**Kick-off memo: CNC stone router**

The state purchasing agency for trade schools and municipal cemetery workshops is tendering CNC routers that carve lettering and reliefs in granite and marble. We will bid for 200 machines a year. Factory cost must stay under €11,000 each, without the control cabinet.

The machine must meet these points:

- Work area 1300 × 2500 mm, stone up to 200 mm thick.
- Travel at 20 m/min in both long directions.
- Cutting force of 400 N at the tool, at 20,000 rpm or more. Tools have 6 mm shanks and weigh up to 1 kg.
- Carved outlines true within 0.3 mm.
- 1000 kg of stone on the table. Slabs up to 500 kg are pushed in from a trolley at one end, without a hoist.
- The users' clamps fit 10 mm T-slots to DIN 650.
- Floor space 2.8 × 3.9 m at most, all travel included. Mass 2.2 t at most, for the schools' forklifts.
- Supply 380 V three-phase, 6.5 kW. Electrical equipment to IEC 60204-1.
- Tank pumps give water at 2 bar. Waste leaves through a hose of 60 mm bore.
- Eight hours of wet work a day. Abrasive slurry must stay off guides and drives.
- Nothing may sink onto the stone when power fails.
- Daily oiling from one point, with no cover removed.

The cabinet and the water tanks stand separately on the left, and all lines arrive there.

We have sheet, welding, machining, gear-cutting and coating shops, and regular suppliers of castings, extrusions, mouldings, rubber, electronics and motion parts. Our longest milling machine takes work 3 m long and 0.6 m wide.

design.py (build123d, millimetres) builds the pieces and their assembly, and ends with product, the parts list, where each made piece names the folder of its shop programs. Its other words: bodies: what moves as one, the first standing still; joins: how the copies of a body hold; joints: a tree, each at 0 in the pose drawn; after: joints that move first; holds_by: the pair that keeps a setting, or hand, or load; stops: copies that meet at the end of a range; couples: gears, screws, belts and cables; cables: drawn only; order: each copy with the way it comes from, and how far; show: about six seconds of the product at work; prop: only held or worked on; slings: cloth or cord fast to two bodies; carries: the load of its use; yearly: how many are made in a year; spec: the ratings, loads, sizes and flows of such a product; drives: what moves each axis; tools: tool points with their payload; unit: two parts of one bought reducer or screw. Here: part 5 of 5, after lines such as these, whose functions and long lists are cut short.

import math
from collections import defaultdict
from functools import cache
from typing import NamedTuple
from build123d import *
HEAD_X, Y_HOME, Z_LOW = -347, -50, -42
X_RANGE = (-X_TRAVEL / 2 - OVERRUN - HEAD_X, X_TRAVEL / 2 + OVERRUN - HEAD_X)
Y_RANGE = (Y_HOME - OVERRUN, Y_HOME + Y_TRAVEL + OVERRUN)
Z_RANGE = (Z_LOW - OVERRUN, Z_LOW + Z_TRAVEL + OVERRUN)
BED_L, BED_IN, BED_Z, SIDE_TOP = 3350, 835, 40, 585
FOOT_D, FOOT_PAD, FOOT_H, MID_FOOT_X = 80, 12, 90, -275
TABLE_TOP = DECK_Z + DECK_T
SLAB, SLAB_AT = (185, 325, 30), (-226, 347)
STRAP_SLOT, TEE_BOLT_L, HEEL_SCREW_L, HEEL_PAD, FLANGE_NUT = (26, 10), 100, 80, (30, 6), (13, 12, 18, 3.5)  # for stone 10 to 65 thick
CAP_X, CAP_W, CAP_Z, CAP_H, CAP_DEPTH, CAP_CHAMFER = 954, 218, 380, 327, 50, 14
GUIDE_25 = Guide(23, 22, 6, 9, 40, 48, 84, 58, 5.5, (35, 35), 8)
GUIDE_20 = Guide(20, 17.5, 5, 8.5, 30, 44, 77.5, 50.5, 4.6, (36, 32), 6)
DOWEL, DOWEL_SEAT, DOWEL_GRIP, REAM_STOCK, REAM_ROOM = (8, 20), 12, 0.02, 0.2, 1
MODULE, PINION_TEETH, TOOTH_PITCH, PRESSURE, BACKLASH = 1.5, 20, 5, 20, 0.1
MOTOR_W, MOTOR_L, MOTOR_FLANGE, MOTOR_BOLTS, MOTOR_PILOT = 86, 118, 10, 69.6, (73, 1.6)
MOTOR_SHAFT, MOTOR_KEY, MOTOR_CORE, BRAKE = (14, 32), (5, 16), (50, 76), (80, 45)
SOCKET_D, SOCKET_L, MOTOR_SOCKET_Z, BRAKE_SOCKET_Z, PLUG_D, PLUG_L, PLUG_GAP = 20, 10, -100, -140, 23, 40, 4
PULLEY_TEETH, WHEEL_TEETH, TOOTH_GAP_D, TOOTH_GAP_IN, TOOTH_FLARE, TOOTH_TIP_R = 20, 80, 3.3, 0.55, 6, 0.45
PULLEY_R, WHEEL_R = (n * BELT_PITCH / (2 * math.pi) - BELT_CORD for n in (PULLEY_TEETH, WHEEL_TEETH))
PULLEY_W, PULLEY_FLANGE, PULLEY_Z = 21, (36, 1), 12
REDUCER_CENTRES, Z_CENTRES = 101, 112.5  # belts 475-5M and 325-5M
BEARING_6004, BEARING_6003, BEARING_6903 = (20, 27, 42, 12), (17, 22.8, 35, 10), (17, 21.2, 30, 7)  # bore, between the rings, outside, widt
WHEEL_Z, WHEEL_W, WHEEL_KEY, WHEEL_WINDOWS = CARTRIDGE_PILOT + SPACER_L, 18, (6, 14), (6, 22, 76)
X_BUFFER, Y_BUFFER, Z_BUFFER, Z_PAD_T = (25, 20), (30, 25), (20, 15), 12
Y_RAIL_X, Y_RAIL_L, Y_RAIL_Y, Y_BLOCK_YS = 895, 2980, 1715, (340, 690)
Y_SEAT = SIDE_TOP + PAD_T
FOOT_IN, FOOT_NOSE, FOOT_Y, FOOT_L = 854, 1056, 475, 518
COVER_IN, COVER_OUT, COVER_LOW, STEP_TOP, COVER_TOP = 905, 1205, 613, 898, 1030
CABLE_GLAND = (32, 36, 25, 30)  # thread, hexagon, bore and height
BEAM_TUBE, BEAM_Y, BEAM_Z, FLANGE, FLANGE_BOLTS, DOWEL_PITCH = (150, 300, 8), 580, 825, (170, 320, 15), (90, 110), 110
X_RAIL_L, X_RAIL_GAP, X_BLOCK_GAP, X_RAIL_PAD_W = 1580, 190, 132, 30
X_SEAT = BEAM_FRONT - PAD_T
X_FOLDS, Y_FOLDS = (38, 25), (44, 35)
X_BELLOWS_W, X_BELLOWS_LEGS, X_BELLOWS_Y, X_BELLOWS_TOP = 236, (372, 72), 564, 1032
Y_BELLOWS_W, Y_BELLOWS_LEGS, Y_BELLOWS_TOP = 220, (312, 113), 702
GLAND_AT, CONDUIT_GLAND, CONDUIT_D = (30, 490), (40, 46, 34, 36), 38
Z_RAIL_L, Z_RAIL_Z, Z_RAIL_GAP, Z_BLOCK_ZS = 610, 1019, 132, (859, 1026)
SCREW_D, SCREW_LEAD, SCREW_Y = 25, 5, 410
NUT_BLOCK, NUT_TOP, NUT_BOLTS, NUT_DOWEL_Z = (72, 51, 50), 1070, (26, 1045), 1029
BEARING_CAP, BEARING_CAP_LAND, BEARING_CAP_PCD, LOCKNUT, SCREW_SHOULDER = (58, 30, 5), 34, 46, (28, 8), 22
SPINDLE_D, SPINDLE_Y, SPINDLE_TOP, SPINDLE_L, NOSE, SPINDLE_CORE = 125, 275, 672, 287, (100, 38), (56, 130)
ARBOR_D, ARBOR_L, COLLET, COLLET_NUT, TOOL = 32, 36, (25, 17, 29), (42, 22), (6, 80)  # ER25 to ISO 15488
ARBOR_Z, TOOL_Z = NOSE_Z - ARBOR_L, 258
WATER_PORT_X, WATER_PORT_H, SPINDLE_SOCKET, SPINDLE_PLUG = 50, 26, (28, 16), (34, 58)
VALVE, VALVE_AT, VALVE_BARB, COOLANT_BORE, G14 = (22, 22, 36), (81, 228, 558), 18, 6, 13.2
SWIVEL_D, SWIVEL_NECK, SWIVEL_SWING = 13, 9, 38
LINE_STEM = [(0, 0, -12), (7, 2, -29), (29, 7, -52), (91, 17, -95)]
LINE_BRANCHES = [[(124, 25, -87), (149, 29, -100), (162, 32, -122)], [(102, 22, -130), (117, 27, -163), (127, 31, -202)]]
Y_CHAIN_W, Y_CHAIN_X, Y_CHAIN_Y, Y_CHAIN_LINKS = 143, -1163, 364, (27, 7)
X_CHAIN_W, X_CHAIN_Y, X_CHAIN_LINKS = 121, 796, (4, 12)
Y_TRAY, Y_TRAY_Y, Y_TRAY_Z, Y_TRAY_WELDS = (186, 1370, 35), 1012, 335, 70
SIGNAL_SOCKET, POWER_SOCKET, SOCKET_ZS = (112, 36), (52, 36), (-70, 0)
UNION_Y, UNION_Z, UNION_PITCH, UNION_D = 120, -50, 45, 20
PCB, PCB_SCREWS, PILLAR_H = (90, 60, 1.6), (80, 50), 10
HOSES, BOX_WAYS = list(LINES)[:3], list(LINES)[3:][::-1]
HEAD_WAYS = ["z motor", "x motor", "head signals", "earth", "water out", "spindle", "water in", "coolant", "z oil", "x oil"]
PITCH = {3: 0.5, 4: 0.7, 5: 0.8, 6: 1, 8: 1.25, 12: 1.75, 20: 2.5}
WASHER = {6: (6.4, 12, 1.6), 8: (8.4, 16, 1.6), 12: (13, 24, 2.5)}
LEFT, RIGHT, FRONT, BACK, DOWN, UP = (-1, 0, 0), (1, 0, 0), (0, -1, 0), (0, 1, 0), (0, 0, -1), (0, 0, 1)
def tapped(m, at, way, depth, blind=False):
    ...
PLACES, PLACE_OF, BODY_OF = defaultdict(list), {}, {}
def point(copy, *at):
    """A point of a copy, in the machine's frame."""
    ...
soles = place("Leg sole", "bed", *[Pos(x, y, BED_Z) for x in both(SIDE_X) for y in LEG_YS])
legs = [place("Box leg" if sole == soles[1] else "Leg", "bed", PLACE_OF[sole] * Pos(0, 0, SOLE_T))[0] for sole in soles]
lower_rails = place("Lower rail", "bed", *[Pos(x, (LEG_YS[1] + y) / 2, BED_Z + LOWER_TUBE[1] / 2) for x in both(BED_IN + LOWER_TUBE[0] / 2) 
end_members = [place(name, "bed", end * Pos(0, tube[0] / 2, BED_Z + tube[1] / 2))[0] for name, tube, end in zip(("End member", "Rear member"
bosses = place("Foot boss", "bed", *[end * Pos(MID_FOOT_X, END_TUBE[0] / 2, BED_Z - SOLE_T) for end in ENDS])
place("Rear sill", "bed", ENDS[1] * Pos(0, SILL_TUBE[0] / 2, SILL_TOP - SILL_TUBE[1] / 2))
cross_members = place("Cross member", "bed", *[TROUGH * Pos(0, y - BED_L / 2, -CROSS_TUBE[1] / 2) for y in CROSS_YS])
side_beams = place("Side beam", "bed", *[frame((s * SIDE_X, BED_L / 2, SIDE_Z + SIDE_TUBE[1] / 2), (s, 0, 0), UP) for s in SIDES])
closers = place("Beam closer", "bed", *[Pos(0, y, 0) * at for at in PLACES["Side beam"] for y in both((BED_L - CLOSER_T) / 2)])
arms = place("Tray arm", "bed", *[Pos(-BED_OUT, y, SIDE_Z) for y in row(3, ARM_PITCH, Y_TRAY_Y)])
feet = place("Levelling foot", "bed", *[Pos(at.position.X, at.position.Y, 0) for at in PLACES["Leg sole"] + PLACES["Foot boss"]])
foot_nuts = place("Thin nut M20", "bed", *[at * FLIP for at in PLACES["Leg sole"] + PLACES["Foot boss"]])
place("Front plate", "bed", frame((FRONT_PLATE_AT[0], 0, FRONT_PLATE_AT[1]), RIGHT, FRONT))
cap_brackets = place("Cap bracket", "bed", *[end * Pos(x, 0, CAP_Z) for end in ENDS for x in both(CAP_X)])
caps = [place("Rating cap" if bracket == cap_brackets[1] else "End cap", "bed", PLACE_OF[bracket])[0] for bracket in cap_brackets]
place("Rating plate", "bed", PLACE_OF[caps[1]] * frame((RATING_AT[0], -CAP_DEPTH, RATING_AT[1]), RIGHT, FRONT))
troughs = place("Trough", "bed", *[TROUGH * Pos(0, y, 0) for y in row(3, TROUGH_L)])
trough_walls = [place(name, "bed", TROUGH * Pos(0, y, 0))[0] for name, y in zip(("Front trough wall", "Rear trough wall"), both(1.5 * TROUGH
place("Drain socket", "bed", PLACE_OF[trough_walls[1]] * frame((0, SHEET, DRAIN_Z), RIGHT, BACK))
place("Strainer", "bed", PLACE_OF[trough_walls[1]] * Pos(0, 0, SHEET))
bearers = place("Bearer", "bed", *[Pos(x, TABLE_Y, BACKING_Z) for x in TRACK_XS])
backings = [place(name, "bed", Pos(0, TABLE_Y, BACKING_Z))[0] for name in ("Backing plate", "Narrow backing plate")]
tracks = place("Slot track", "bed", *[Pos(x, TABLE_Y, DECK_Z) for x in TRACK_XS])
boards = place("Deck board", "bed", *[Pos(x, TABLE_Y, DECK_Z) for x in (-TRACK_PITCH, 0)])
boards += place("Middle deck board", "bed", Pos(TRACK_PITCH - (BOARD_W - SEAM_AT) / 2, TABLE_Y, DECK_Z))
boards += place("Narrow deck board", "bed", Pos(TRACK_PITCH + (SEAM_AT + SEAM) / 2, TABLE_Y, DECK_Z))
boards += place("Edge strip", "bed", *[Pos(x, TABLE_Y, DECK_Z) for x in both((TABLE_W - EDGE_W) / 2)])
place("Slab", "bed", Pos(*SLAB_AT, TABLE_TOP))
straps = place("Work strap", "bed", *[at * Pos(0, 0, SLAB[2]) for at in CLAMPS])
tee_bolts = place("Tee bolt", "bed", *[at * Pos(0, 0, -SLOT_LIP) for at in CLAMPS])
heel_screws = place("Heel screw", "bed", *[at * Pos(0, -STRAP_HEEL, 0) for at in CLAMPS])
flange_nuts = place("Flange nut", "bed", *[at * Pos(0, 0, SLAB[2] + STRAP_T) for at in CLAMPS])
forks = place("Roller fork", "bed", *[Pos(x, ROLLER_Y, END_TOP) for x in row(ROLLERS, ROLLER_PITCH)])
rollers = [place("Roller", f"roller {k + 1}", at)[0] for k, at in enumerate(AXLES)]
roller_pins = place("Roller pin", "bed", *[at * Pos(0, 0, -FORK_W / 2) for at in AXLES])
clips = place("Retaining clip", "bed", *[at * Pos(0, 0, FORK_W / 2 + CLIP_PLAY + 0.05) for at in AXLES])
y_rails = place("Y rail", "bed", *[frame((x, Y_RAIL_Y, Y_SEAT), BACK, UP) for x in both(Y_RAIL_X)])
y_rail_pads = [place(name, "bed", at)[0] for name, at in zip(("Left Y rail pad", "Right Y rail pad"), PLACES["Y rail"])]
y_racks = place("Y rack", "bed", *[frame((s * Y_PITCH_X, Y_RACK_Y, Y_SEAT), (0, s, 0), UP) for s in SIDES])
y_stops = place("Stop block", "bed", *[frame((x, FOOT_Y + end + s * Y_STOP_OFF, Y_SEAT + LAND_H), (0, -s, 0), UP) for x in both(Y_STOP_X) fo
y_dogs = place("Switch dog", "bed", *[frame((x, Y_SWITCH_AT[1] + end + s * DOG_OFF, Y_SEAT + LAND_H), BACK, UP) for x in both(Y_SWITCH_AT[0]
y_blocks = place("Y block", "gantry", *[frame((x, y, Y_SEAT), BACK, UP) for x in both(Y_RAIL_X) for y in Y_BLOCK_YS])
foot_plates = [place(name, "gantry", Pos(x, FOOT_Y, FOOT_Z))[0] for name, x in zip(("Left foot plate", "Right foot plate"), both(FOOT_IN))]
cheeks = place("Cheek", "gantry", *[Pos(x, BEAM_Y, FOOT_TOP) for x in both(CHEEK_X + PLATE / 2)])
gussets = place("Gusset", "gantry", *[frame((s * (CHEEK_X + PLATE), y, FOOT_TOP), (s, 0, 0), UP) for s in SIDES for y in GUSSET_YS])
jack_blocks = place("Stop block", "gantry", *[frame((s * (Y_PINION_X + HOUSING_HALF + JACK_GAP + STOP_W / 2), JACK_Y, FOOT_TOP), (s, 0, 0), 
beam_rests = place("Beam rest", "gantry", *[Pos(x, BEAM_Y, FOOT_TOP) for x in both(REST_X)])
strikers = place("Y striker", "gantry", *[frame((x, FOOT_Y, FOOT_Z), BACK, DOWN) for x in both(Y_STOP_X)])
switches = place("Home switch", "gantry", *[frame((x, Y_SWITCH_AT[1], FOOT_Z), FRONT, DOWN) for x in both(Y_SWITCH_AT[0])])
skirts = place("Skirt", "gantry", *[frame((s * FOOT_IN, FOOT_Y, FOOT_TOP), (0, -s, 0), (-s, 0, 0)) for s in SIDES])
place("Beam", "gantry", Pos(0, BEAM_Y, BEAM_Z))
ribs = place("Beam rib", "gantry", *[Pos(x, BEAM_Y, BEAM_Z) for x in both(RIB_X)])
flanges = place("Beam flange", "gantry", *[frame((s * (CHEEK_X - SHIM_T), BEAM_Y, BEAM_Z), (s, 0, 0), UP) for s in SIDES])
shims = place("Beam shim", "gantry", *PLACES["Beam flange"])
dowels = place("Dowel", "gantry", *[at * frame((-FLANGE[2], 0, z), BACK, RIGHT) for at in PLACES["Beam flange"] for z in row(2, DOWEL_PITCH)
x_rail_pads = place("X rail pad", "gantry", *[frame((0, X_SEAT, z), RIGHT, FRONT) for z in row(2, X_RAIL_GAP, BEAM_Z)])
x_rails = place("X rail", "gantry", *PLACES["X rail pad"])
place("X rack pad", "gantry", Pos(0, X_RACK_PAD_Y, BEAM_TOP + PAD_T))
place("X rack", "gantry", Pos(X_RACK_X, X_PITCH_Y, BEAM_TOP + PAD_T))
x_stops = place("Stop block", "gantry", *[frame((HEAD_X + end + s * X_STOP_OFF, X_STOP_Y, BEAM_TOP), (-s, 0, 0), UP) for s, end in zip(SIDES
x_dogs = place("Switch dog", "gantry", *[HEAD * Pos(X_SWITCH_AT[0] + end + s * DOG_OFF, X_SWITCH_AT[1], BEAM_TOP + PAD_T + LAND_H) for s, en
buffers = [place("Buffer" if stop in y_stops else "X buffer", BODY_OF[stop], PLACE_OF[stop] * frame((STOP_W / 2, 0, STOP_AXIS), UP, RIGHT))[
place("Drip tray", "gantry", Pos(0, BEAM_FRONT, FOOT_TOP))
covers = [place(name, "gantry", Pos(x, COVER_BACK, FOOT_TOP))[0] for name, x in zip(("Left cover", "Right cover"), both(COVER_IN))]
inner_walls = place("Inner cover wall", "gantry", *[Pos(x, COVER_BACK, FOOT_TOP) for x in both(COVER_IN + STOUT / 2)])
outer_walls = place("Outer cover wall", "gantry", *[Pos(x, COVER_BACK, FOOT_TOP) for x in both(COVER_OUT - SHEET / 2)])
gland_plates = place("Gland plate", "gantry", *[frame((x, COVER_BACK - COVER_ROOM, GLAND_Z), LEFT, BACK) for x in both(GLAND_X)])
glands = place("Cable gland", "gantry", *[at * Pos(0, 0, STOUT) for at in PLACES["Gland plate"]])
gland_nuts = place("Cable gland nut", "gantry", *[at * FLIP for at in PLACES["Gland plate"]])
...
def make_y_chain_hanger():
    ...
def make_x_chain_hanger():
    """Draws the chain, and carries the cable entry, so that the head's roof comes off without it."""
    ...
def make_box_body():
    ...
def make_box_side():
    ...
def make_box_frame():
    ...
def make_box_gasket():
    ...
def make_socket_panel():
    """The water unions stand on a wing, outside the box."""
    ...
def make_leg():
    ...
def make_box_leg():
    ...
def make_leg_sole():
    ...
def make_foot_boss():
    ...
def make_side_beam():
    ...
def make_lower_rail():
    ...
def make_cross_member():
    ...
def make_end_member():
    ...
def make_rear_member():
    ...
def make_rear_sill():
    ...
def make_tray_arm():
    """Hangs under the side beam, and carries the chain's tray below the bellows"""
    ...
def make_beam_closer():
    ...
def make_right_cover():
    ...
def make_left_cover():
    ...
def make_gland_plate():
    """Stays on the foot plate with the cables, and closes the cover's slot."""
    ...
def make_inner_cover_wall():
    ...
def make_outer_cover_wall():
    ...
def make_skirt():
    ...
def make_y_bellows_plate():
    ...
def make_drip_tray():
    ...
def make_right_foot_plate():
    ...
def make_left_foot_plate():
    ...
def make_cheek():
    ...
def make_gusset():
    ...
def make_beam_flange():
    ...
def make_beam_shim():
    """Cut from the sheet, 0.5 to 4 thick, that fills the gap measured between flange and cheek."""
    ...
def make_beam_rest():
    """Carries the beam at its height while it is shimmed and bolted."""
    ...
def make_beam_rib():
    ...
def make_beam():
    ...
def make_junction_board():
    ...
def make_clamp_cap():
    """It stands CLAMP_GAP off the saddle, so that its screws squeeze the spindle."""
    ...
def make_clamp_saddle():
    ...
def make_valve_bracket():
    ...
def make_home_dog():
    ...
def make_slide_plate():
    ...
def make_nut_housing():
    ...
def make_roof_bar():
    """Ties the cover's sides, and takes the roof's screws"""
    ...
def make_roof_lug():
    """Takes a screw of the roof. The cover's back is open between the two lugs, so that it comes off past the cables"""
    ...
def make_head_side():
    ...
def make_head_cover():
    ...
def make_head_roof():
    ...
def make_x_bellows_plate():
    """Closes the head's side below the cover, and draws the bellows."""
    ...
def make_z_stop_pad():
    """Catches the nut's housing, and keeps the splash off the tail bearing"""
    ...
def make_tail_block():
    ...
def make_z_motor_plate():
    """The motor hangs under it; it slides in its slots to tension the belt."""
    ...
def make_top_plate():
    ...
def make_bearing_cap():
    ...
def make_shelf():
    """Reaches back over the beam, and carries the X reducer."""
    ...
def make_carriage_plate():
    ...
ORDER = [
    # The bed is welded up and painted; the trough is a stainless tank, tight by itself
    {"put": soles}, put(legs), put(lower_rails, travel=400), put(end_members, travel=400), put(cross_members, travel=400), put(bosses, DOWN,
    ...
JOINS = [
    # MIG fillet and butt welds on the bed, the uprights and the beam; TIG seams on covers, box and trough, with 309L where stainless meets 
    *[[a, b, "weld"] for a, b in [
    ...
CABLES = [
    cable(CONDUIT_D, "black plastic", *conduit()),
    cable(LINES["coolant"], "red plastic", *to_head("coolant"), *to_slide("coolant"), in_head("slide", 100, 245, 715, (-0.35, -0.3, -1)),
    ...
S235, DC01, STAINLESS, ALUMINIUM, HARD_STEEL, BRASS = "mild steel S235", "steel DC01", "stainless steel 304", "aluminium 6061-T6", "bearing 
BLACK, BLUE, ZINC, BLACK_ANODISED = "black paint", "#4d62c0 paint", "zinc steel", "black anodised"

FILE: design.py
STEPPER = "stepper motor NEMA 34, 86 x 118, 8.5 N m, 70 V 6 A"
BRAKE_STEPPER = STEPPER + ", with 24 V spring-applied brake of 4 N m"
SPINDLE = "water-cooled spindle motor 125 mm, 380 V 5.5 kW, 24000 rpm, ER25, with thermal protector"
BALL_SCREW = "ball screw SFU2505 with nut, ends machined"
JOINTED_HOSE = "jointed coolant hose G1/4 with fork and two nozzles"
PINION_BEARING = "sealed ball bearing 6004-2RS, 20 x 42 x 12"
THRUST_BEARING = "sealed angular contact ball bearing 7003-2RS, 17 x 35 x 10"
TAIL_BEARING = "sealed ball bearing 6903-2RS, 17 x 30 x 7"
SCREW_STANDARDS = {"Cap": "ISO4762", "Button": "ISO7380", "Sunk": "ISO10642", "Hex": "ISO4017", "Lock": "ISO10511", "Washer": "ISO7089", "Rivet": "RIVET", "Dowel": "ISO2338"}
PINION_TURN = 360 / (PINION_TEETH * TOOTH_PITCH)  # degrees a millimetre
SAFE_Z = 110  # the bit clears slab and clamps


def made(material, finish, *names):
    return {name: {"folder": name.lower().replace(" ", "_"), "material": material, "finish": finish} for name in names}


def bought(name, material, finish, grams, threads=()):
    return {"bought": name, "material": material, "finish": finish, "grams": grams, "threads": list(threads)}


def female(holes, pitch=None):
    return [{"male": False, "d": holes.d, "pitch": pitch or PITCH[holes.d], "from": p, "to": tuple(Vector(p) + Vector(holes.way) * holes.depth)} for p in holes.at]


def axial(male, d, pitch, z0, z1):
    return [{"male": male, "d": d, "pitch": pitch, "from": (0, 0, z0), "to": (0, 0, z1)}]


def motor_sockets(*zs):
    return [{"male": True, "d": SOCKET_D, "pitch": 1, "from": (-MOTOR_W / 2, 0, z), "to": (-MOTOR_W / 2 - SOCKET_L, 0, z)} for z in zs]


def hinge(name, on, copy, axis=UP):
    return {"name": name, "type": "hinge", "on": on, "moves": name, "at": tuple(PLACE_OF[copy].position), "axis": axis}


if __name__ == "__main__":
    assembly = Compound(children=[
        *[at * make_leg_sole() for at in PLACES["Leg sole"]],  # Leg sole
        *[at * make_leg() for at in PLACES["Leg"]],  # Leg
        *[at * make_box_leg() for at in PLACES["Box leg"]],  # Box leg
        *[at * make_lower_rail() for at in PLACES["Lower rail"]],  # Lower rail
        *[at * make_end_member() for at in PLACES["End member"]],  # End member
        *[at * make_rear_member() for at in PLACES["Rear member"]],  # Rear member
        *[at * make_foot_boss() for at in PLACES["Foot boss"]],  # Foot boss
        *[at * make_rear_sill() for at in PLACES["Rear sill"]],  # Rear sill
        *[at * make_cross_member() for at in PLACES["Cross member"]],  # Cross member
        *[at * make_side_beam() for at in PLACES["Side beam"]],  # Side beam
        *[at * make_beam_closer() for at in PLACES["Beam closer"]],  # Beam closer
        *[at * make_tray_arm() for at in PLACES["Tray arm"]],  # Tray arm
        *[at * make_levelling_foot() for at in PLACES["Levelling foot"]],  # Levelling foot
        *[at * make_nut(20, 30, 10) for at in PLACES["Thin nut M20"]],  # Thin nut M20
        *[at * make_front_plate() for at in PLACES["Front plate"]],  # Front plate
        *[at * make_cap_bracket() for at in PLACES["Cap bracket"]],  # Cap bracket
        *[at * make_end_cap() for at in PLACES["End cap"]],  # End cap
        *[at * make_rating_cap() for at in PLACES["Rating cap"]],  # Rating cap
        *[at * make_rating_plate() for at in PLACES["Rating plate"]],  # Rating plate
        *[at * make_trough() for at in PLACES["Trough"]],  # Trough
        *[at * make_front_trough_wall() for at in PLACES["Front trough wall"]],  # Front trough wall
        *[at * make_rear_trough_wall() for at in PLACES["Rear trough wall"]],  # Rear trough wall
        *[at * make_drain_socket() for at in PLACES["Drain socket"]],  # Drain socket
        *[at * make_strainer() for at in PLACES["Strainer"]],  # Strainer
        *[at * make_bearer() for at in PLACES["Bearer"]],  # Bearer
        *[at * make_backing_plate() for at in PLACES["Backing plate"]],  # Backing plate
        *[at * make_narrow_backing_plate() for at in PLACES["Narrow backing plate"]],  # Narrow backing plate
        *[at * make_slot_track() for at in PLACES["Slot track"]],  # Slot track
        *[at * make_deck_board() for at in PLACES["Deck board"]],  # Deck board
        *[at * make_middle_deck_board() for at in PLACES["Middle deck board"]],  # Middle deck board
        *[at * make_narrow_deck_board() for at in PLACES["Narrow deck board"]],  # Narrow deck board
        *[at * make_edge_strip() for at in PLACES["Edge strip"]],  # Edge strip
        *[at * make_slab() for at in PLACES["Slab"]],  # Slab
        *[at * make_work_strap() for at in PLACES["Work strap"]],  # Work strap
        *[at * make_tee_bolt() for at in PLACES["Tee bolt"]],  # Tee bolt
        *[at * make_heel_screw() for at in PLACES["Heel screw"]],  # Heel screw
        *[at * make_flange_nut() for at in PLACES["Flange nut"]],  # Flange nut
        *[at * make_roller_fork() for at in PLACES["Roller fork"]],  # Roller fork
        *[at * make_roller() for at in PLACES["Roller"]],  # Roller
        *[at * make_roller_pin() for at in PLACES["Roller pin"]],  # Roller pin
        *[at * make_retaining_clip() for at in PLACES["Retaining clip"]],  # Retaining clip
        *[at * make_left_y_rail_pad() for at in PLACES["Left Y rail pad"]],  # Left Y rail pad
        *[at * make_right_y_rail_pad() for at in PLACES["Right Y rail pad"]],  # Right Y rail pad
        *[at * make_rail(GUIDE_25, Y_RAIL_L) for at in PLACES["Y rail"]],  # Y rail
        *[at * make_y_rack() for at in PLACES["Y rack"]],  # Y rack
        *[at * make_stop_block() for at in PLACES["Stop block"]],  # Stop block
        *[at * make_switch_dog() for at in PLACES["Switch dog"]],  # Switch dog
        *[at * make_block(GUIDE_25) for at in PLACES["Y block"]],  # Y block
        *[at * make_left_foot_plate() for at in PLACES["Left foot plate"]],  # Left foot plate
        *[at * make_right_foot_plate() for at in PLACES["Right foot plate"]],  # Right foot plate
        *[at * make_cheek() for at in PLACES["Cheek"]],  # Cheek
        *[at * make_gusset() for at in PLACES["Gusset"]],  # Gusset
        *[at * make_beam_rest() for at in PLACES["Beam rest"]],  # Beam rest
        *[at * make_y_striker() for at in PLACES["Y striker"]],  # Y striker
        *[at * make_striker() for at in PLACES["Striker"]],  # Striker
        *[at * make_home_switch() for at in PLACES["Home switch"]],  # Home switch
        *[at * make_skirt() for at in PLACES["Skirt"]],  # Skirt
        *[at * make_beam() for at in PLACES["Beam"]],  # Beam
        *[at * make_beam_rib() for at in PLACES["Beam rib"]],  # Beam rib
        *[at * make_beam_flange() for at in PLACES["Beam flange"]],  # Beam flange
        *[at * make_beam_shim() for at in PLACES["Beam shim"]],  # Beam shim
        *[at * make_dowel(10, 35) for at in PLACES["Dowel"]],  # Dowel
        *[at * make_dowel(*DOWEL) for at in PLACES["Dowel 8x20"]],  # Dowel 8x20
        *[at * make_x_rail_pad() for at in PLACES["X rail pad"]],  # X rail pad
        *[at * make_rail(GUIDE_25, X_RAIL_L) for at in PLACES["X rail"]],  # X rail
        *[at * make_x_rack_pad() for at in PLACES["X rack pad"]],  # X rack pad
        *[at * make_x_rack() for at in PLACES["X rack"]],  # X rack
        *[at * make_buffer(*Y_BUFFER, 8, 20) for at in PLACES["Buffer"]],  # Buffer
        *[at * make_buffer(*X_BUFFER, 8, 20) for at in PLACES["X buffer"]],  # X buffer
        *[at * make_drip_tray() for at in PLACES["Drip tray"]],  # Drip tray
        *[at * make_left_cover() for at in PLACES["Left cover"]],  # Left cover
        *[at * make_right_cover() for at in PLACES["Right cover"]],  # Right cover
        *[at * make_inner_cover_wall() for at in PLACES["Inner cover wall"]],  # Inner cover wall
        *[at * make_outer_cover_wall() for at in PLACES["Outer cover wall"]],  # Outer cover wall
        *[at * make_gland_plate() for at in PLACES["Gland plate"]],  # Gland plate
        *[at * make_gland(*CABLE_GLAND) for at in PLACES["Cable gland"]],  # Cable gland
        *[at * make_nut(CABLE_GLAND[0], 41, 7) for at in PLACES["Cable gland nut"]],  # Cable gland nut
        *[at * make_block(GUIDE_25) for at in PLACES["X block"]],  # X block
        *[at * make_carriage_plate() for at in PLACES["Carriage plate"]],  # Carriage plate
        *[at * make_shelf() for at in PLACES["Shelf"]],  # Shelf
        *[at * make_home_switch() for at in PLACES["Z home switch"]],  # Z home switch
        *[at * make_rail(GUIDE_20, Z_RAIL_L) for at in PLACES["Z rail"]],  # Z rail
        *[at * make_block(GUIDE_20) for at in PLACES["Z block"]],  # Z block
        *[at * make_tail_block() for at in PLACES["Tail block"]],  # Tail block
        *[at * make_top_plate() for at in PLACES["Top plate"]],  # Top plate
        *[at * make_bearing_cap() for at in PLACES["Bearing cap"]],  # Bearing cap
        *[at * make_buffer(*Z_BUFFER, 6, 10) for at in PLACES["Z buffer"]],  # Z buffer
        *[at * make_z_stop_pad() for at in PLACES["Z stop pad"]],  # Z stop pad
        *[at * make_ball_screw() for at in PLACES["Ball screw"]],  # Ball screw
        *[at * make_locknut() for at in PLACES["Locknut"]],  # Locknut
        *[at * make_inner_ring(BEARING_6003) for at in PLACES["Thrust bearing inner"]],  # Thrust bearing inner
        *[at * make_inner_ring(BEARING_6903) for at in PLACES["Tail bearing inner"]],  # Tail bearing inner
        *[at * make_outer_ring(BEARING_6003) for at in PLACES["Thrust bearing outer"]],  # Thrust bearing outer
        *[at * make_outer_ring(BEARING_6903) for at in PLACES["Tail bearing outer"]],  # Tail bearing outer
        *[at * make_ball_nut() for at in PLACES["Ball nut"]],  # Ball nut
        *[at * make_nut_housing() for at in PLACES["Nut housing"]],  # Nut housing
        *[at * make_slide_plate() for at in PLACES["Slide plate"]],  # Slide plate
        *[at * make_home_dog() for at in PLACES["Home dog"]],  # Home dog
        *[at * make_head_cover() for at in PLACES["Head cover"]],  # Head cover
        *[at * make_head_side() for at in PLACES["Head side"]],  # Head side
        *[at * make_roof_bar() for at in PLACES["Roof bar"]],  # Roof bar
        *[at * make_roof_lug() for at in PLACES["Roof lug"]],  # Roof lug
        *[at * make_head_roof() for at in PLACES["Head roof"]],  # Head roof
        *[at * make_gland(*CONDUIT_GLAND) for at in PLACES["Conduit gland"]],  # Conduit gland
        *[at * make_nut(CONDUIT_GLAND[0], 46, 7) for at in PLACES["Gland nut"]],  # Gland nut
        *[at * make_oil_pump() for at in PLACES["Oil pump"]],  # Oil pump
        *[at * make_oil_distributor() for at in PLACES["Oil distributor"]],  # Oil distributor
        *[at * make_clamp_saddle() for at in PLACES["Clamp saddle"]],  # Clamp saddle
        *[at * make_clamp_cap() for at in PLACES["Clamp cap"]],  # Clamp cap
        *[at * make_spindle_body() for at in PLACES["Spindle body"]],  # Spindle body
        *[at * make_plug(*SPINDLE_PLUG, SPINDLE_SOCKET[0], SPINDLE_SOCKET[1] - PLUG_GAP) for at in PLACES["Spindle plug"]],  # Spindle plug
        *[at * make_spindle_rotor() for at in PLACES["Spindle rotor"]],  # Spindle rotor
        *[at * make_collet() for at in PLACES["Collet"]],  # Collet
        *[at * make_collet_nut() for at in PLACES["Collet nut"]],  # Collet nut
        *[at * make_carving_bit() for at in PLACES["Carving bit"]],  # Carving bit
        *[at * make_valve_bracket() for at in PLACES["Valve bracket"]],  # Valve bracket
        *[at * make_coolant_valve() for at in PLACES["Coolant valve"]],  # Coolant valve
        *[at * make_coolant_nipple() for at in PLACES["Coolant nipple"]],  # Coolant nipple
        *[at * make_coolant_line() for at in PLACES["Coolant line"]],  # Coolant line
        *[at * make_reducer_housing() for at in PLACES["Reducer housing"]],  # Reducer housing
        *[at * make_bearing_cartridge() for at in PLACES["Bearing cartridge"]],  # Bearing cartridge
        *[at * make_pinion_shaft() for at in PLACES["Pinion shaft"]],  # Pinion shaft
        *[at * make_inner_ring(BEARING_6004) for at in PLACES["Pinion bearing inner"]],  # Pinion bearing inner
        *[at * make_outer_ring(BEARING_6004) for at in PLACES["Pinion bearing outer"]],  # Pinion bearing outer
        *[at * make_inner_spacer() for at in PLACES["Inner spacer"]],  # Inner spacer
        *[at * make_outer_spacer() for at in PLACES["Outer spacer"]],  # Outer spacer
        *[at * make_key(*WHEEL_KEY) for at in PLACES["Wheel key"]],  # Wheel key
        *[at * make_belt_wheel() for at in PLACES["Belt wheel"]],  # Belt wheel
        *[at * make_end_washer() for at in PLACES["End washer"]],  # End washer

        *[at * make_belt(WHEEL_R, WHEEL_TEETH, REDUCER_CENTRES) for at in PLACES["Reducer belt"]],  # Reducer belt
        *[at * make_reducer_lid() for at in PLACES["Reducer lid"]],  # Reducer lid
        *[at * make_stepper_stator() for at in PLACES["Stepper stator"]],  # Stepper stator
        *[at * make_stepper_rotor() for at in PLACES["Stepper rotor"]],  # Stepper rotor
        *[at * make_z_motor_plate() for at in PLACES["Z motor plate"]],  # Z motor plate
        *[at * make_stepper_stator(brake=True) for at in PLACES["Brake stepper stator"]],  # Brake stepper stator
        *[at * make_stepper_rotor() for at in PLACES["Brake stepper rotor"]],  # Brake stepper rotor
        *[at * make_belt(PULLEY_R, PULLEY_TEETH, Z_CENTRES) for at in PLACES["Z belt"]],  # Z belt
        *[at * make_pulley() for at in PLACES["Pulley"]],  # Pulley
        *[at * make_key(*MOTOR_KEY) for at in PLACES["Pulley key"]],  # Pulley key
        *[at * make_set_screw(4, 6) for at in PLACES["Set screw"]],  # Set screw
        *[at * make_plug(PLUG_D, PLUG_L, SOCKET_D, SOCKET_L - PLUG_GAP) for at in PLACES["Motor plug"]],  # Motor plug
        *[at * make_plug(PLUG_D, PLUG_L, SOCKET_D, SOCKET_L - PLUG_GAP) for at in PLACES["Brake plug"]],  # Brake plug
        *[at * make_nut(8, 13, 6.8) for at in PLACES["Nut M8"]],  # Nut M8
        *[at * make_y_bellows_plate() for at in PLACES["Y bellows plate"]],  # Y bellows plate
        *[at * make_bellows(Y_BELLOWS_W, Y_BELLOWS_LEGS, FRONT_BELLOWS_L, Y_FOLDS) for at in PLACES["Front bellows"]],  # Front bellows
        *[at * make_bellows(Y_BELLOWS_W, Y_BELLOWS_LEGS, REAR_BELLOWS_L, Y_FOLDS) for at in PLACES["Rear bellows"]],  # Rear bellows
        *[at * make_x_bellows_plate() for at in PLACES["X bellows plate"]],  # X bellows plate
        *[at * make_bellows(X_BELLOWS_W, X_BELLOWS_LEGS, LEFT_BELLOWS_L, X_FOLDS) for at in PLACES["Left bellows"]],  # Left bellows
        *[at * make_bellows(X_BELLOWS_W, X_BELLOWS_LEGS, RIGHT_BELLOWS_L, X_FOLDS) for at in PLACES["Right bellows"]],  # Right bellows
        *[at * make_y_chain_tray() for at in PLACES["Y chain tray"]],  # Y chain tray
        *[at * make_chain_run(Y_CHAIN_W, Y_CHAIN_LINKS[0], -1) for at in PLACES["Y chain lower run"]],  # Y chain lower run
        *[at * make_chain_run(Y_CHAIN_W, Y_CHAIN_LINKS[1], 1) for at in PLACES["Y chain upper run"]],  # Y chain upper run
        *[at * make_y_chain_hanger() for at in PLACES["Y chain hanger"]],  # Y chain hanger
        *[at * make_x_chain_tray() for at in PLACES["X chain tray"]],  # X chain tray
        *[at * make_chain_run(X_CHAIN_W, X_CHAIN_LINKS[0], -1) for at in PLACES["X chain lower run"]],  # X chain lower run
        *[at * make_chain_run(X_CHAIN_W, X_CHAIN_LINKS[1], 1) for at in PLACES["X chain upper run"]],  # X chain upper run
        *[at * make_x_chain_hanger() for at in PLACES["X chain hanger"]],  # X chain hanger
        *[at * make_cable_entry(HEAD_WAYS) for at in PLACES["Head entry"]],  # Head entry
        *[at * make_box_body() for at in PLACES["Box body"]],  # Box body
        *[at * make_box_side() for at in PLACES["Box side"]],  # Box side
        *[at * make_box_frame() for at in PLACES["Box frame"]],  # Box frame
        *[at * make_box_gasket() for at in PLACES["Box gasket"]],  # Box gasket
        *[at * make_socket_panel() for at in PLACES["Socket panel"]],  # Socket panel
        *[at * make_cable_entry(BOX_WAYS) for at in PLACES["Box entry"]],  # Box entry
        *[at * make_earth_stud() for at in PLACES["Earth stud"]],  # Earth stud
        *[at * make_socket(SIGNAL_SOCKET) for at in PLACES["Signal socket"]],  # Signal socket
        *[at * make_socket(POWER_SOCKET) for at in PLACES["Power socket"]],  # Power socket
        *[at * make_water_union() for at in PLACES["Water union"]],  # Water union
        *[at * make_nut(UNION_D, 27, 6) for at in PLACES["Union nut"]],  # Union nut
        *[at * make_junction_board() for at in PLACES["Junction board"]],  # Junction board
        *[at * make_pillar() for at in PLACES["Pillar"]],  # Pillar
        *[at * make_nut(5, 8, 6.2) for at in PLACES["Lock nut M5"]],  # Lock nut M5
        *[at * make_nut(4, 7, 5) for at in PLACES["Lock nut M4"]],  # Lock nut M4
        *[at * make_rivet(3, 2.5) for at in PLACES["Rivet 3x2.5"]],  # Rivet 3x2.5
        *[at * make_button_screw(4, 6) for at in PLACES["Button screw M4x6"]],  # Button screw M4x6
        *[at * make_button_screw(4, 10) for at in PLACES["Button screw M4x10"]],  # Button screw M4x10
        *[at * make_button_screw(5, 10) for at in PLACES["Button screw M5x10"]],  # Button screw M5x10
        *[at * make_button_screw(5, 12) for at in PLACES["Button screw M5x12"]],  # Button screw M5x12
        *[at * make_button_screw(5, 20) for at in PLACES["Button screw M5x20"]],  # Button screw M5x20
        *[at * make_button_screw(5, 20) for at in PLACES["Track screw M5x20"]],  # Track screw M5x20
        *[at * make_cap_screw(3, 6) for at in PLACES["Cap screw M3x6"]],  # Cap screw M3x6
        *[at * make_cap_screw(3, 25) for at in PLACES["Cap screw M3x25"]],  # Cap screw M3x25
        *[at * make_cap_screw(4, 12) for at in PLACES["Cap screw M4x12"]],  # Cap screw M4x12
        *[at * make_cap_screw(4, 25) for at in PLACES["Cap screw M4x25"]],  # Cap screw M4x25
        *[at * make_cap_screw(5, 16) for at in PLACES["Cap screw M5x16"]],  # Cap screw M5x16
        *[at * make_cap_screw(5, 20) for at in PLACES["Cap screw M5x20"]],  # Cap screw M5x20
        *[at * make_cap_screw(5, 50) for at in PLACES["Cap screw M5x50"]],  # Cap screw M5x50
        *[at * make_cap_screw(6, 12) for at in PLACES["Cap screw M6x12"]],  # Cap screw M6x12
        *[at * make_cap_screw(6, 16) for at in PLACES["Cap screw M6x16"]],  # Cap screw M6x16
        *[at * make_cap_screw(6, 20) for at in PLACES["Cap screw M6x20"]],  # Cap screw M6x20
        *[at * make_cap_screw(6, 35) for at in PLACES["Cap screw M6x35"]],  # Cap screw M6x35
        *[at * make_cap_screw(6, 45) for at in PLACES["Cap screw M6x45"]],  # Cap screw M6x45
        *[at * make_cap_screw(8, 25) for at in PLACES["Cap screw M8x25"]],  # Cap screw M8x25
        *[at * make_cap_screw(8, 30) for at in PLACES["Cap screw M8x30"]],  # Cap screw M8x30
        *[at * make_cap_screw(8, 40) for at in PLACES["Cap screw M8x40"]],  # Cap screw M8x40
        *[at * make_cap_screw(12, 40) for at in PLACES["Cap screw M12x40"]],  # Cap screw M12x40
        *[at * make_hex_screw(8, 50) for at in PLACES["Hex screw M8x50"]],  # Hex screw M8x50
        *[at * make_hex_screw(8, 80) for at in PLACES["Hex screw M8x80"]],  # Hex screw M8x80
        *[at * make_sunk_screw(6, 16) for at in PLACES["Sunk screw M6x16"]],  # Sunk screw M6x16
        *[at * make_ring(*WASHER[6]) for at in PLACES["Washer M6"]],  # Washer M6
        *[at * make_ring(*WASHER[8]) for at in PLACES["Washer M8"]],  # Washer M8
        *[at * make_ring(*WASHER[12]) for at in PLACES["Washer M12"]],  # Washer M12
    ])

product = {
    "name": "CNC stone router 1325 with moving gantry",
    "yearly": 200,
    "pieces": {
        **made(S235, BLACK, "Leg sole", "Leg", "Box leg", "Lower rail", "End member", "Rear member", "Foot boss", "Rear sill", "Cross member",
               "Side beam", "Beam closer", "Tray arm", "Left Y rail pad", "Right Y rail pad", "Stop block", "Switch dog", "Backing plate",
               "Narrow backing plate", "Cap bracket", "Beam", "Beam rib", "Beam flange",
               "X rail pad", "X rack pad", "Y bellows plate", "Y chain hanger", "X chain hanger", "Work strap", "Box frame", "Socket panel", "Valve bracket"),
        **made(S235, BLUE, "Left foot plate", "Right foot plate", "Cheek", "Gusset", "Beam rest", "Inner cover wall", "Gland plate", "X bellows plate",
               "Roof bar", "Roof lug"),
        **made(S235, ZINC, "Striker", "Y striker", "Reducer lid", "Z motor plate", "Bearing cap", "Home dog", "Roller fork"),
        **made("galvanised steel DX51D", ZINC, "Beam shim"),
        **made(DC01, BLUE, "End cap", "Rating cap", "Left cover", "Right cover", "Outer cover wall", "Skirt", "Drip tray", "Head cover", "Head side",
               "Head roof"),
        **made(DC01, BLACK, "Y chain tray", "X chain tray", "Box body", "Box side"),
        **made("rubber EPDM", "black rubber", "Box gasket"),
        **made("rubber NBR", "black rubber", "Z stop pad"),  # 80 Shore A
        **made(STAINLESS, STAINLESS, "Trough", "Front trough wall", "Rear trough wall", "Drain socket", "Strainer", "Bearer", "Roller pin"),
        **made(ALUMINIUM, ALUMINIUM, "Shelf", "Top plate", "Tail block", "Nut housing", "Reducer housing"),
        **made(ALUMINIUM, BLACK_ANODISED, "Carriage plate", "Clamp saddle", "Clamp cap"),
        **made(ALUMINIUM, "grey anodised", "Slide plate"),
        **made("aluminium 6063-T6", ALUMINIUM, "Slot track"),
        **made("aluminium 5052-H32", ALUMINIUM, "Front plate"),
        **made("aluminium 5052-H32", BLACK_ANODISED, "Rating plate"),
        **made("PVC", "#949492 plastic", "Deck board", "Middle deck board", "Narrow deck board", "Edge strip"),
        **made("acetal (POM)", "#dcdcc0 plastic", "Roller"),
        **made("steel C45", "blackened steel", "Bearing cartridge", "Inner spacer", "Outer spacer", "End washer"),
        **made("alloy steel 42CrMo4", "blackened steel", "Pinion shaft"),
        **made("FR4", "green plastic", "Junction board"),
        **{name: {"bought": f"{SCREW_STANDARDS[name.split()[0]]} {name.split()[-1]}"} for name in PLACES if name.split()[0] in SCREW_STANDARDS and name[-1].isdigit()},
        "Set screw": {"bought": "ISO4026 M4x6"},
        "Nut M8": {"bought": "ISO4032 M8"},
        "Thin nut M20": {"bought": "ISO4035 M20"},
        "Track screw M5x20": {"bought": "ISO7380 M5x20 A2"},
        "Retaining clip": {"bought": "DIN6799 8"},
        "Dowel": {"bought": "ISO2338 10x35"},
        "Pinion bearing inner": bought(PINION_BEARING, HARD_STEEL, "steel", 24),
        "Pinion bearing outer": bought(PINION_BEARING, HARD_STEEL, "steel", 45),
        "Tail bearing inner": bought(TAIL_BEARING, HARD_STEEL, "steel", 6),
        "Tail bearing outer": bought(TAIL_BEARING, HARD_STEEL, "steel", 12),
        "Thrust bearing inner": bought(THRUST_BEARING, HARD_STEEL, "steel", 14),
        "Thrust bearing outer": bought(THRUST_BEARING, HARD_STEEL, "steel", 26),
        "Locknut": bought("self-locking bearing nut M17x1", "steel C45", "blackened steel", 20, axial(False, 17, 1, 0, LOCKNUT[1])),
        "Wheel key": bought("parallel key DIN 6885 A 6x6x14", "steel C45", "steel", 4),
        "Pulley key": bought("parallel key DIN 6885 A 5x5x16", "steel C45", "steel", 3),
        "Tee bolt": bought("T-slot bolt M8x100 for a slot of 10", "steel C45", ZINC, 46, axial(True, 8, 1.25, 20, TEE_BOLT_L)),
        "Heel screw": bought("knurled screw M8x80 with flat head 30", "steel C45", "blackened steel", 60, axial(True, 8, 1.25, HEEL_PAD[1], HEEL_PAD[1] + HEEL_SCREW_L)),
        "Flange nut": bought("collar nut DIN 6331 M8", "steel C45", "blackened steel", 12, axial(False, 8, 1.25, 0, FLANGE_NUT[1])),
        "Levelling foot": bought("levelling foot M20, pad 80", S235, ZINC, 560, axial(True, 20, 2.5, FOOT_PAD, FOOT_H)),
        "Pillar": bought("hexagon pillar M3x10, male and female", BRASS, "brass", 2, axial(True, 3, 0.5, 0, -6) + axial(False, 3, 0.5, PILLAR_H, 3)),
        "Buffer": bought("polyurethane buffer 30x25, 90 Shore A, with M8 stud", "TPU", "black rubber", 38, axial(True, 8, 1.25, 0, -20)),
        "X buffer": bought("polyurethane buffer 25x20, 90 Shore A, with M8 stud", "TPU", "black rubber", 26, axial(True, 8, 1.25, 0, -20)),
        "Z buffer": bought("polyurethane buffer 20x15, 90 Shore A, with M6 stud", "TPU", "black rubber", 11, axial(True, 6, 1, 0, -10)),
        "Y rack": bought("helical gear rack module 1.5, 20 x 20 x 2600, left-handed, hardened and ground", "steel C45", "blackened steel", 7400),
        "X rack": bought("helical gear rack module 1.5, 20 x 20 x 1400, left-handed, hardened and ground", "steel C45", "blackened steel", 4000),
        "Y rail": bought("linear guide HGH25CA, rail 2980 with two blocks", HARD_STEEL, "steel", 9570),
        "Y block": bought("linear guide HGH25CA, rail 2980 with two blocks", HARD_STEEL, "steel", 510, female(block_holes(GUIDE_25))),
        "X rail": bought("linear guide HGH25CA, rail 1580 with two blocks", HARD_STEEL, "steel", 5070),
        "X block": bought("linear guide HGH25CA, rail 1580 with two blocks", HARD_STEEL, "steel", 510, female(block_holes(GUIDE_25))),
        "Z rail": bought("linear guide HGH20CA, rail 610 with two blocks", HARD_STEEL, "chrome", 1350),
        "Z block": bought("linear guide HGH20CA, rail 610 with two blocks", HARD_STEEL, "steel", 300, female(block_holes(GUIDE_20))),
        "Ball screw": bought(BALL_SCREW, HARD_STEEL, "steel", 1600, axial(True, 17, 1, -2, PULLEY_Z)),
        "Ball nut": bought(BALL_SCREW, HARD_STEEL, "steel", 380),
        "Stepper stator": bought(STEPPER, "electrical steel M400-50A", BLACK, 2700, motor_sockets(MOTOR_SOCKET_Z)),
        "Stepper rotor": bought(STEPPER, "steel C45", "steel", 1100),
        "Brake stepper stator": bought(BRAKE_STEPPER, "electrical steel M400-50A", BLACK, 3700, motor_sockets(MOTOR_SOCKET_Z, BRAKE_SOCKET_Z)),
        "Brake stepper rotor": bought(BRAKE_STEPPER, "steel C45", "steel", 1200),
        **{name: bought(f"keyed round plug M20, IP67, {poles} poles and earth, 10 A", "zinc", "chrome", 28, axial(False, SOCKET_D, 1, 0, SOCKET_L - PLUG_GAP))
           for name, poles in (("Motor plug", 4), ("Brake plug", 2))},
        "Pulley": bought("flanged timing pulley HTD 20-5M-15, bore 14 with keyway", ALUMINIUM, ALUMINIUM, 30,
                         female(tapped(4, [(-PULLEY_R, 0, 0)], RIGHT, PULLEY_R - MOTOR_SHAFT[0] / 2))),
        "Belt wheel": bought("timing pulley HTD 80-5M-15, bore 20 with keyway", ALUMINIUM, ALUMINIUM, 460),
        "Reducer belt": bought("timing belt HTD 475-5M-15", "rubber CR", "black rubber", 28),
        "Z belt": bought("timing belt HTD 325-5M-15", "rubber CR", "black rubber", 19),
        "Spindle body": bought(SPINDLE, STAINLESS, STAINLESS, 16500, axial(True, SPINDLE_SOCKET[0], 1.5, 0, SPINDLE_SOCKET[1])),
        "Spindle rotor": bought(SPINDLE, HARD_STEEL, "steel", 3500, axial(True, ARBOR_D, 1.5, 21, 0)),
        "Collet": bought("spring collet ER25 to clamp a 6 mm shank", "spring steel", "steel", 75),
        "Collet nut": bought("collet nut ER25, M32x1.5", "alloy steel 42CrMo4", "steel", 100, axial(False, ARBOR_D, 1.5, COLLET_NUT[1] - 5, -1)),
        # A steel shank with brazed diamond grit; the grit is left out
        "Carving bit": bought("diamond V-bit for stone, shank 6", "tool steel O1", "steel", 17),
        "Spindle plug": bought("keyed round plug with screw terminals, 3 poles 500 V 25 A, 2 signal poles and earth", "PA6-GF30 V0", "black plastic", 70,
                               axial(False, SPINDLE_SOCKET[0], 1.5, 0, SPINDLE_SOCKET[1] - PLUG_GAP)),
        "Coolant valve": bought("ball valve G1/4 with hose barb", BRASS, "brass", 130, female(VALVE_HOLES) + female(VALVE_OUTLET, 1.337)),
        "Coolant nipple": bought(JOINTED_HOSE, "acetal (POM)", "#2a2fb0 plastic", 4, axial(True, G14, 1.337, 0, 9)),
        "Coolant line": bought(JOINTED_HOSE, "acetal (POM)", "#2a2fb0 plastic", 56),
        "Oil distributor": bought("oil distributor, 5 metered outlets for 4 mm tube", BRASS, "brass", 260),
        "Oil pump": bought("hand-pulled oil pump 0.35 l, three outlets", "aluminium A380", "grey paint", 650),
        **{f"{end} bellows": bought(f"pleated bellows of coated fabric with end frames, 220 x 312, {end.lower()}", "fabric", "black fabric", 1600) for end in ("Front", "Rear")},
        **{f"{end} bellows": bought(f"pleated bellows of coated fabric with end frames, 236 x 372, {end.lower()}", "fabric", "black fabric", 1000) for end in ("Left", "Right")},
        "Y chain lower run": bought("drag chain 25 x 125, R100, with dividers", "PA6-GF30", "black plastic", 2100),
        "Y chain upper run": bought("drag chain 25 x 125, R100, with dividers", "PA6-GF30", "black plastic", 1250),
        "X chain lower run": bought("drag chain 25 x 103, R100, with dividers", "PA6-GF30", "black plastic", 360),
        "X chain upper run": bought("drag chain 25 x 103, R100, with dividers", "PA6-GF30", "black plastic", 1400),
        **{name: bought(f"inductive proximity sensor 18 x 18 x 36, {face} sensing 5 mm, NPN, 24 V, IP67", "PBT-GF30", "#e0a020 plastic", 25)
           for name, face in (("Home switch", "top"), ("Z home switch", "front"))},
        "Signal socket": bought("heavy-duty connector socket 24B, 46 poles and earth, 500 V 16 A", "aluminium A380", "grey paint", 260),
        "Power socket": bought("heavy-duty connector socket 6B, 3 poles 690 V 40 A, 6 signal poles and earth", "aluminium A380", "grey paint", 150),
        "Water union": bought("bulkhead hose union M20x1.5", BRASS, "brass", 100, axial(True, UNION_D, 1.5, 0, -18)),
        "Union nut": bought("bulkhead locknut M20x1.5", BRASS, "brass", 16, axial(False, UNION_D, 1.5, 0, 6)),
        "Earth stud": bought("earth stud M6 with ring terminal", BRASS, "brass", 16, axial(True, 6, 1, 0, -10)),
        "Box entry": bought("split cable entry frame 24B with 8 cable grommets, IP54", "PA6-GF30 V0", "black plastic", 110),
        "Head entry": bought("split cable entry frame 24B with 10 cable grommets, IP54", "PA6-GF30 V0", "black plastic", 110),
        "Cable gland": bought("cable gland M32x1.5 with slit insert for three cables", "PA6", "black plastic", 28, axial(True, CABLE_GLAND[0], 1.5, 0, -12)),
        "Cable gland nut": bought("gland locknut M32x1.5", "PA6", "black plastic", 5, axial(False, CABLE_GLAND[0], 1.5, 0, 7)),
        "Conduit gland": bought("conduit gland M40x1.5", "PA6", "black plastic", 35, axial(True, CONDUIT_GLAND[0], 1.5, 0, -12)),
        "Gland nut": bought("gland locknut M40x1.5", "PA6", "black plastic", 6, axial(False, CONDUIT_GLAND[0], 1.5, 0, 7)),
        # The slab is bare polished stone
        "Slab": {**bought("granite slab 185 x 325 x 30", "granite", "#d8d8d8 paint", 4890), "prop": True},
    },
    "bodies": {body: [copy for copy in BODY_OF if BODY_OF[copy] == body] for body in dict.fromkeys(BODY_OF.values())},
    "joins": JOINS,

    "joints": [
        {"name": "y", "type": "slide", "on": "bed", "moves": "gantry", "at": (0, FOOT_Y, Y_SEAT), "axis": BACK, "range": Y_RANGE},
        {"name": "x", "type": "slide", "on": "gantry", "moves": "carriage", "at": (HEAD_X, X_SEAT, BEAM_Z), "axis": RIGHT, "range": X_RANGE,
         "after": {"z": SAFE_Z, "nozzles": SWIVEL_SWING}},
        {"name": "z", "type": "slide", "on": "carriage", "moves": "slide", "at": (HEAD_X, SCREW_Y, NUT_TOP), "axis": UP, "range": Z_RANGE},
        {"name": "nozzles", "type": "hinge", "on": "slide", "moves": "nozzles", "at": tuple(point("Coolant line-1", *LINE_STEM[0])), "axis": BACK,
         "range": (0, SWIVEL_SWING), "holds_by": ["Coolant nipple-1", "Coolant line-1"]},
        hinge("spindle", "slide", "Spindle rotor-1"),
        *[hinge(f"{name} pinion", link, f"Pinion shaft-{k}") for k, (name, link, _) in enumerate(REDUCERS, 1)],
        *[hinge(f"{name} rotor", link, f"Stepper rotor-{k}") for k, (name, link, _) in enumerate(REDUCERS, 1)],
        hinge("z screw", "carriage", "Ball screw-1"), hinge("z rotor", "carriage", rotors[3]),
        *[hinge(BODY_OF[roller], "bed", roller, RIGHT) for roller in rollers],
    ],
    # The controller ends each working travel; TRIP further on a switch stops the drive (Z has one at the top only), and OVERRUN further on stands the buffer
    "stops": [
        *[{"joint": "y", "at": end, "between": [strikers[0], buffer]} for end, buffer in zip(Y_RANGE, buffers[:2])],
        *[{"joint": "x", "at": end, "between": [strikers[2], buffer]} for end, buffer in zip(X_RANGE, buffers[4:])],
        {"joint": "z", "at": Z_RANGE[0], "between": ["Nut housing-1", "Z stop pad-1"]}, {"joint": "z", "at": Z_RANGE[1], "between": ["Slide plate-1", z_buffers[0]]},
    ],
    "couples": [
        {"follows": "left y pinion", "drive": "y", "ratio": -PINION_TURN, "between": ["Pinion shaft-1", y_racks[0]]},
        {"follows": "right y pinion", "drive": "y", "ratio": PINION_TURN, "between": ["Pinion shaft-2", y_racks[1]]},
        {"follows": "x pinion", "drive": "x", "ratio": PINION_TURN, "between": ["Pinion shaft-3", "X rack-1"]},
        *[{"follows": f"{name} rotor", "drive": f"{name} pinion", "ratio": WHEEL_TEETH / PULLEY_TEETH, "between": [f"Pulley-{k}", f"Belt wheel-{k}"], "belt": f"Reducer belt-{k}"}
          for k, (name, _, _) in enumerate(REDUCERS, 1)],
        {"follows": "z screw", "drive": "z", "ratio": -360 / SCREW_LEAD, "between": ["Ball screw-1", "Ball nut-1"], "unit": True},
        {"follows": "z rotor", "drive": "z screw", "ratio": 1, "between": ["Pulley-4", "Pulley-5"], "belt": "Z belt-1"},
    ],
    # A stepper gives 4 N m running and 8.5 N m holding; 90% of it comes through 4:1 and a pinion of 100 mm a turn, or through a lead of 5. Y has two.
    "drives": [
        {"joint": "y", "by": [motors[0], rotors[0]], "rated": 900, "peak": 1900, "speed": 333},
        {"joint": "y", "by": [motors[1], rotors[1]], "rated": 900, "peak": 1900, "speed": 333},
        {"joint": "x", "by": [motors[2], rotors[2]], "rated": 900, "peak": 1900, "speed": 333},
        {"joint": "z", "by": [motors[3], rotors[3]], "rated": 4000, "peak": 9000, "speed": 67, "brake": True},
        {"joint": "spindle", "by": ["Spindle body-1", "Spindle rotor-1"], "rated": 2.2, "peak": 3.3, "speed": 144000},
    ],
    # The bellows are cloth, screwed to a link at each end: they fold up as the axis moves
    "slings": [*[[copy, "bed", "gantry"] for copy in y_bellows], *[[copy, "gantry", "carriage"] for copy in x_bellows]],
    "tools": [{"on": "Carving bit-1", "at": (HEAD_X, SPINDLE_Y, TOOL_Z), "payload_kg": 1}],
    # Supply rails, all from the cabinet, which holds their breakers, through the two sockets of the connector box:
    #   inverter 7.5 kW, 380 V, 14.5 A (22 A peak), set to draw at most 4.8 kW -> power socket -> spindle, on shielded 4 x 2.5 mm2 with earth, and a pair for its thermal protector
    #   the socket's earth -> studs on bed, gantry, carriage and slide, 4 mm2; their threads and the spindle's seat are masked when coated
    #   four stepper drivers, 70 V, 6 A (8.5 A peak) -> signal socket, 20 poles -> left Y, right Y, X and Z motors, each on shielded 5 x 1.5 mm2,
    #   whose fifth core earths the motor's case and its plug
    #   24 V 3 A supply -> signal socket, 10 poles -> gantry board (4 x 0.5 mm2) and head board (6 x 0.5 mm2)
    #   gantry board: left and right Y home switches, 15 mA each -> two controller inputs, which are limit inputs once the axis is homed; X and Z likewise
    #   head board: X and Z home switches -> two controller inputs; the controller's brake relay, 24 V 0.5 A -> Z brake, with its diode on the board
    # The steppers run without encoders. The stop button on the cabinet opens the contactor of drivers and inverter, and drops the brake.
    "cables": CABLES,
    "order": ORDER,
    "show": [
        {"move": {"z": SAFE_Z, "nozzles": SWIVEL_SWING, "spindle": 720}, "seconds": 0.6},
        {"move": {"x": 55, "y": -25, "spindle": 1440}, "seconds": 0.5},
        *[{"move": {**move, "spindle": 2160 + 720 * k}, "seconds": 0.5}
          for k, move in enumerate([{"z": TABLE_TOP + SLAB[2] - TOOL_Z}, {"x": 190}, {"y": 170}, {"x": 55}, {"y": -25}])],
        {"move": {"z": 230}, "seconds": 0.7},
        {"move": {"x": 680, "y": 1260}, "seconds": 1.6},
        {"move": {"x": 0, "y": 0}, "seconds": 1.6},
        {"move": {"z": 0}, "seconds": 0.6},
    ],
    "carries": [{"on": boards[:4], "newtons": 9810}],
    "spec": {"grams": 1830000, "size": [COVER_OUT - Y_CHAIN_X + Y_TRAY[0] / 2, BED_L + 2 * CAP_DEPTH, None], "volts": 380, "watts": 6500, "flows": [
        {"of": "water", "bar": 2, "bore": 4, "in": tuple(point("Spindle body-1", WATER_PORT_X, 0, WATER_PORT_H - 2)),
         "out": tuple(point("Spindle body-1", -WATER_PORT_X, 0, WATER_PORT_H - 2))},
        {"of": "water", "bar": 2, "bore": 4, "in": tuple(point("Coolant valve-1", 0, 0, VALVE[2] + VALVE_BARB - 2)),
         "out": tuple(point("Coolant line-1", *LINE_BRANCHES[1][-1]))}]},
}
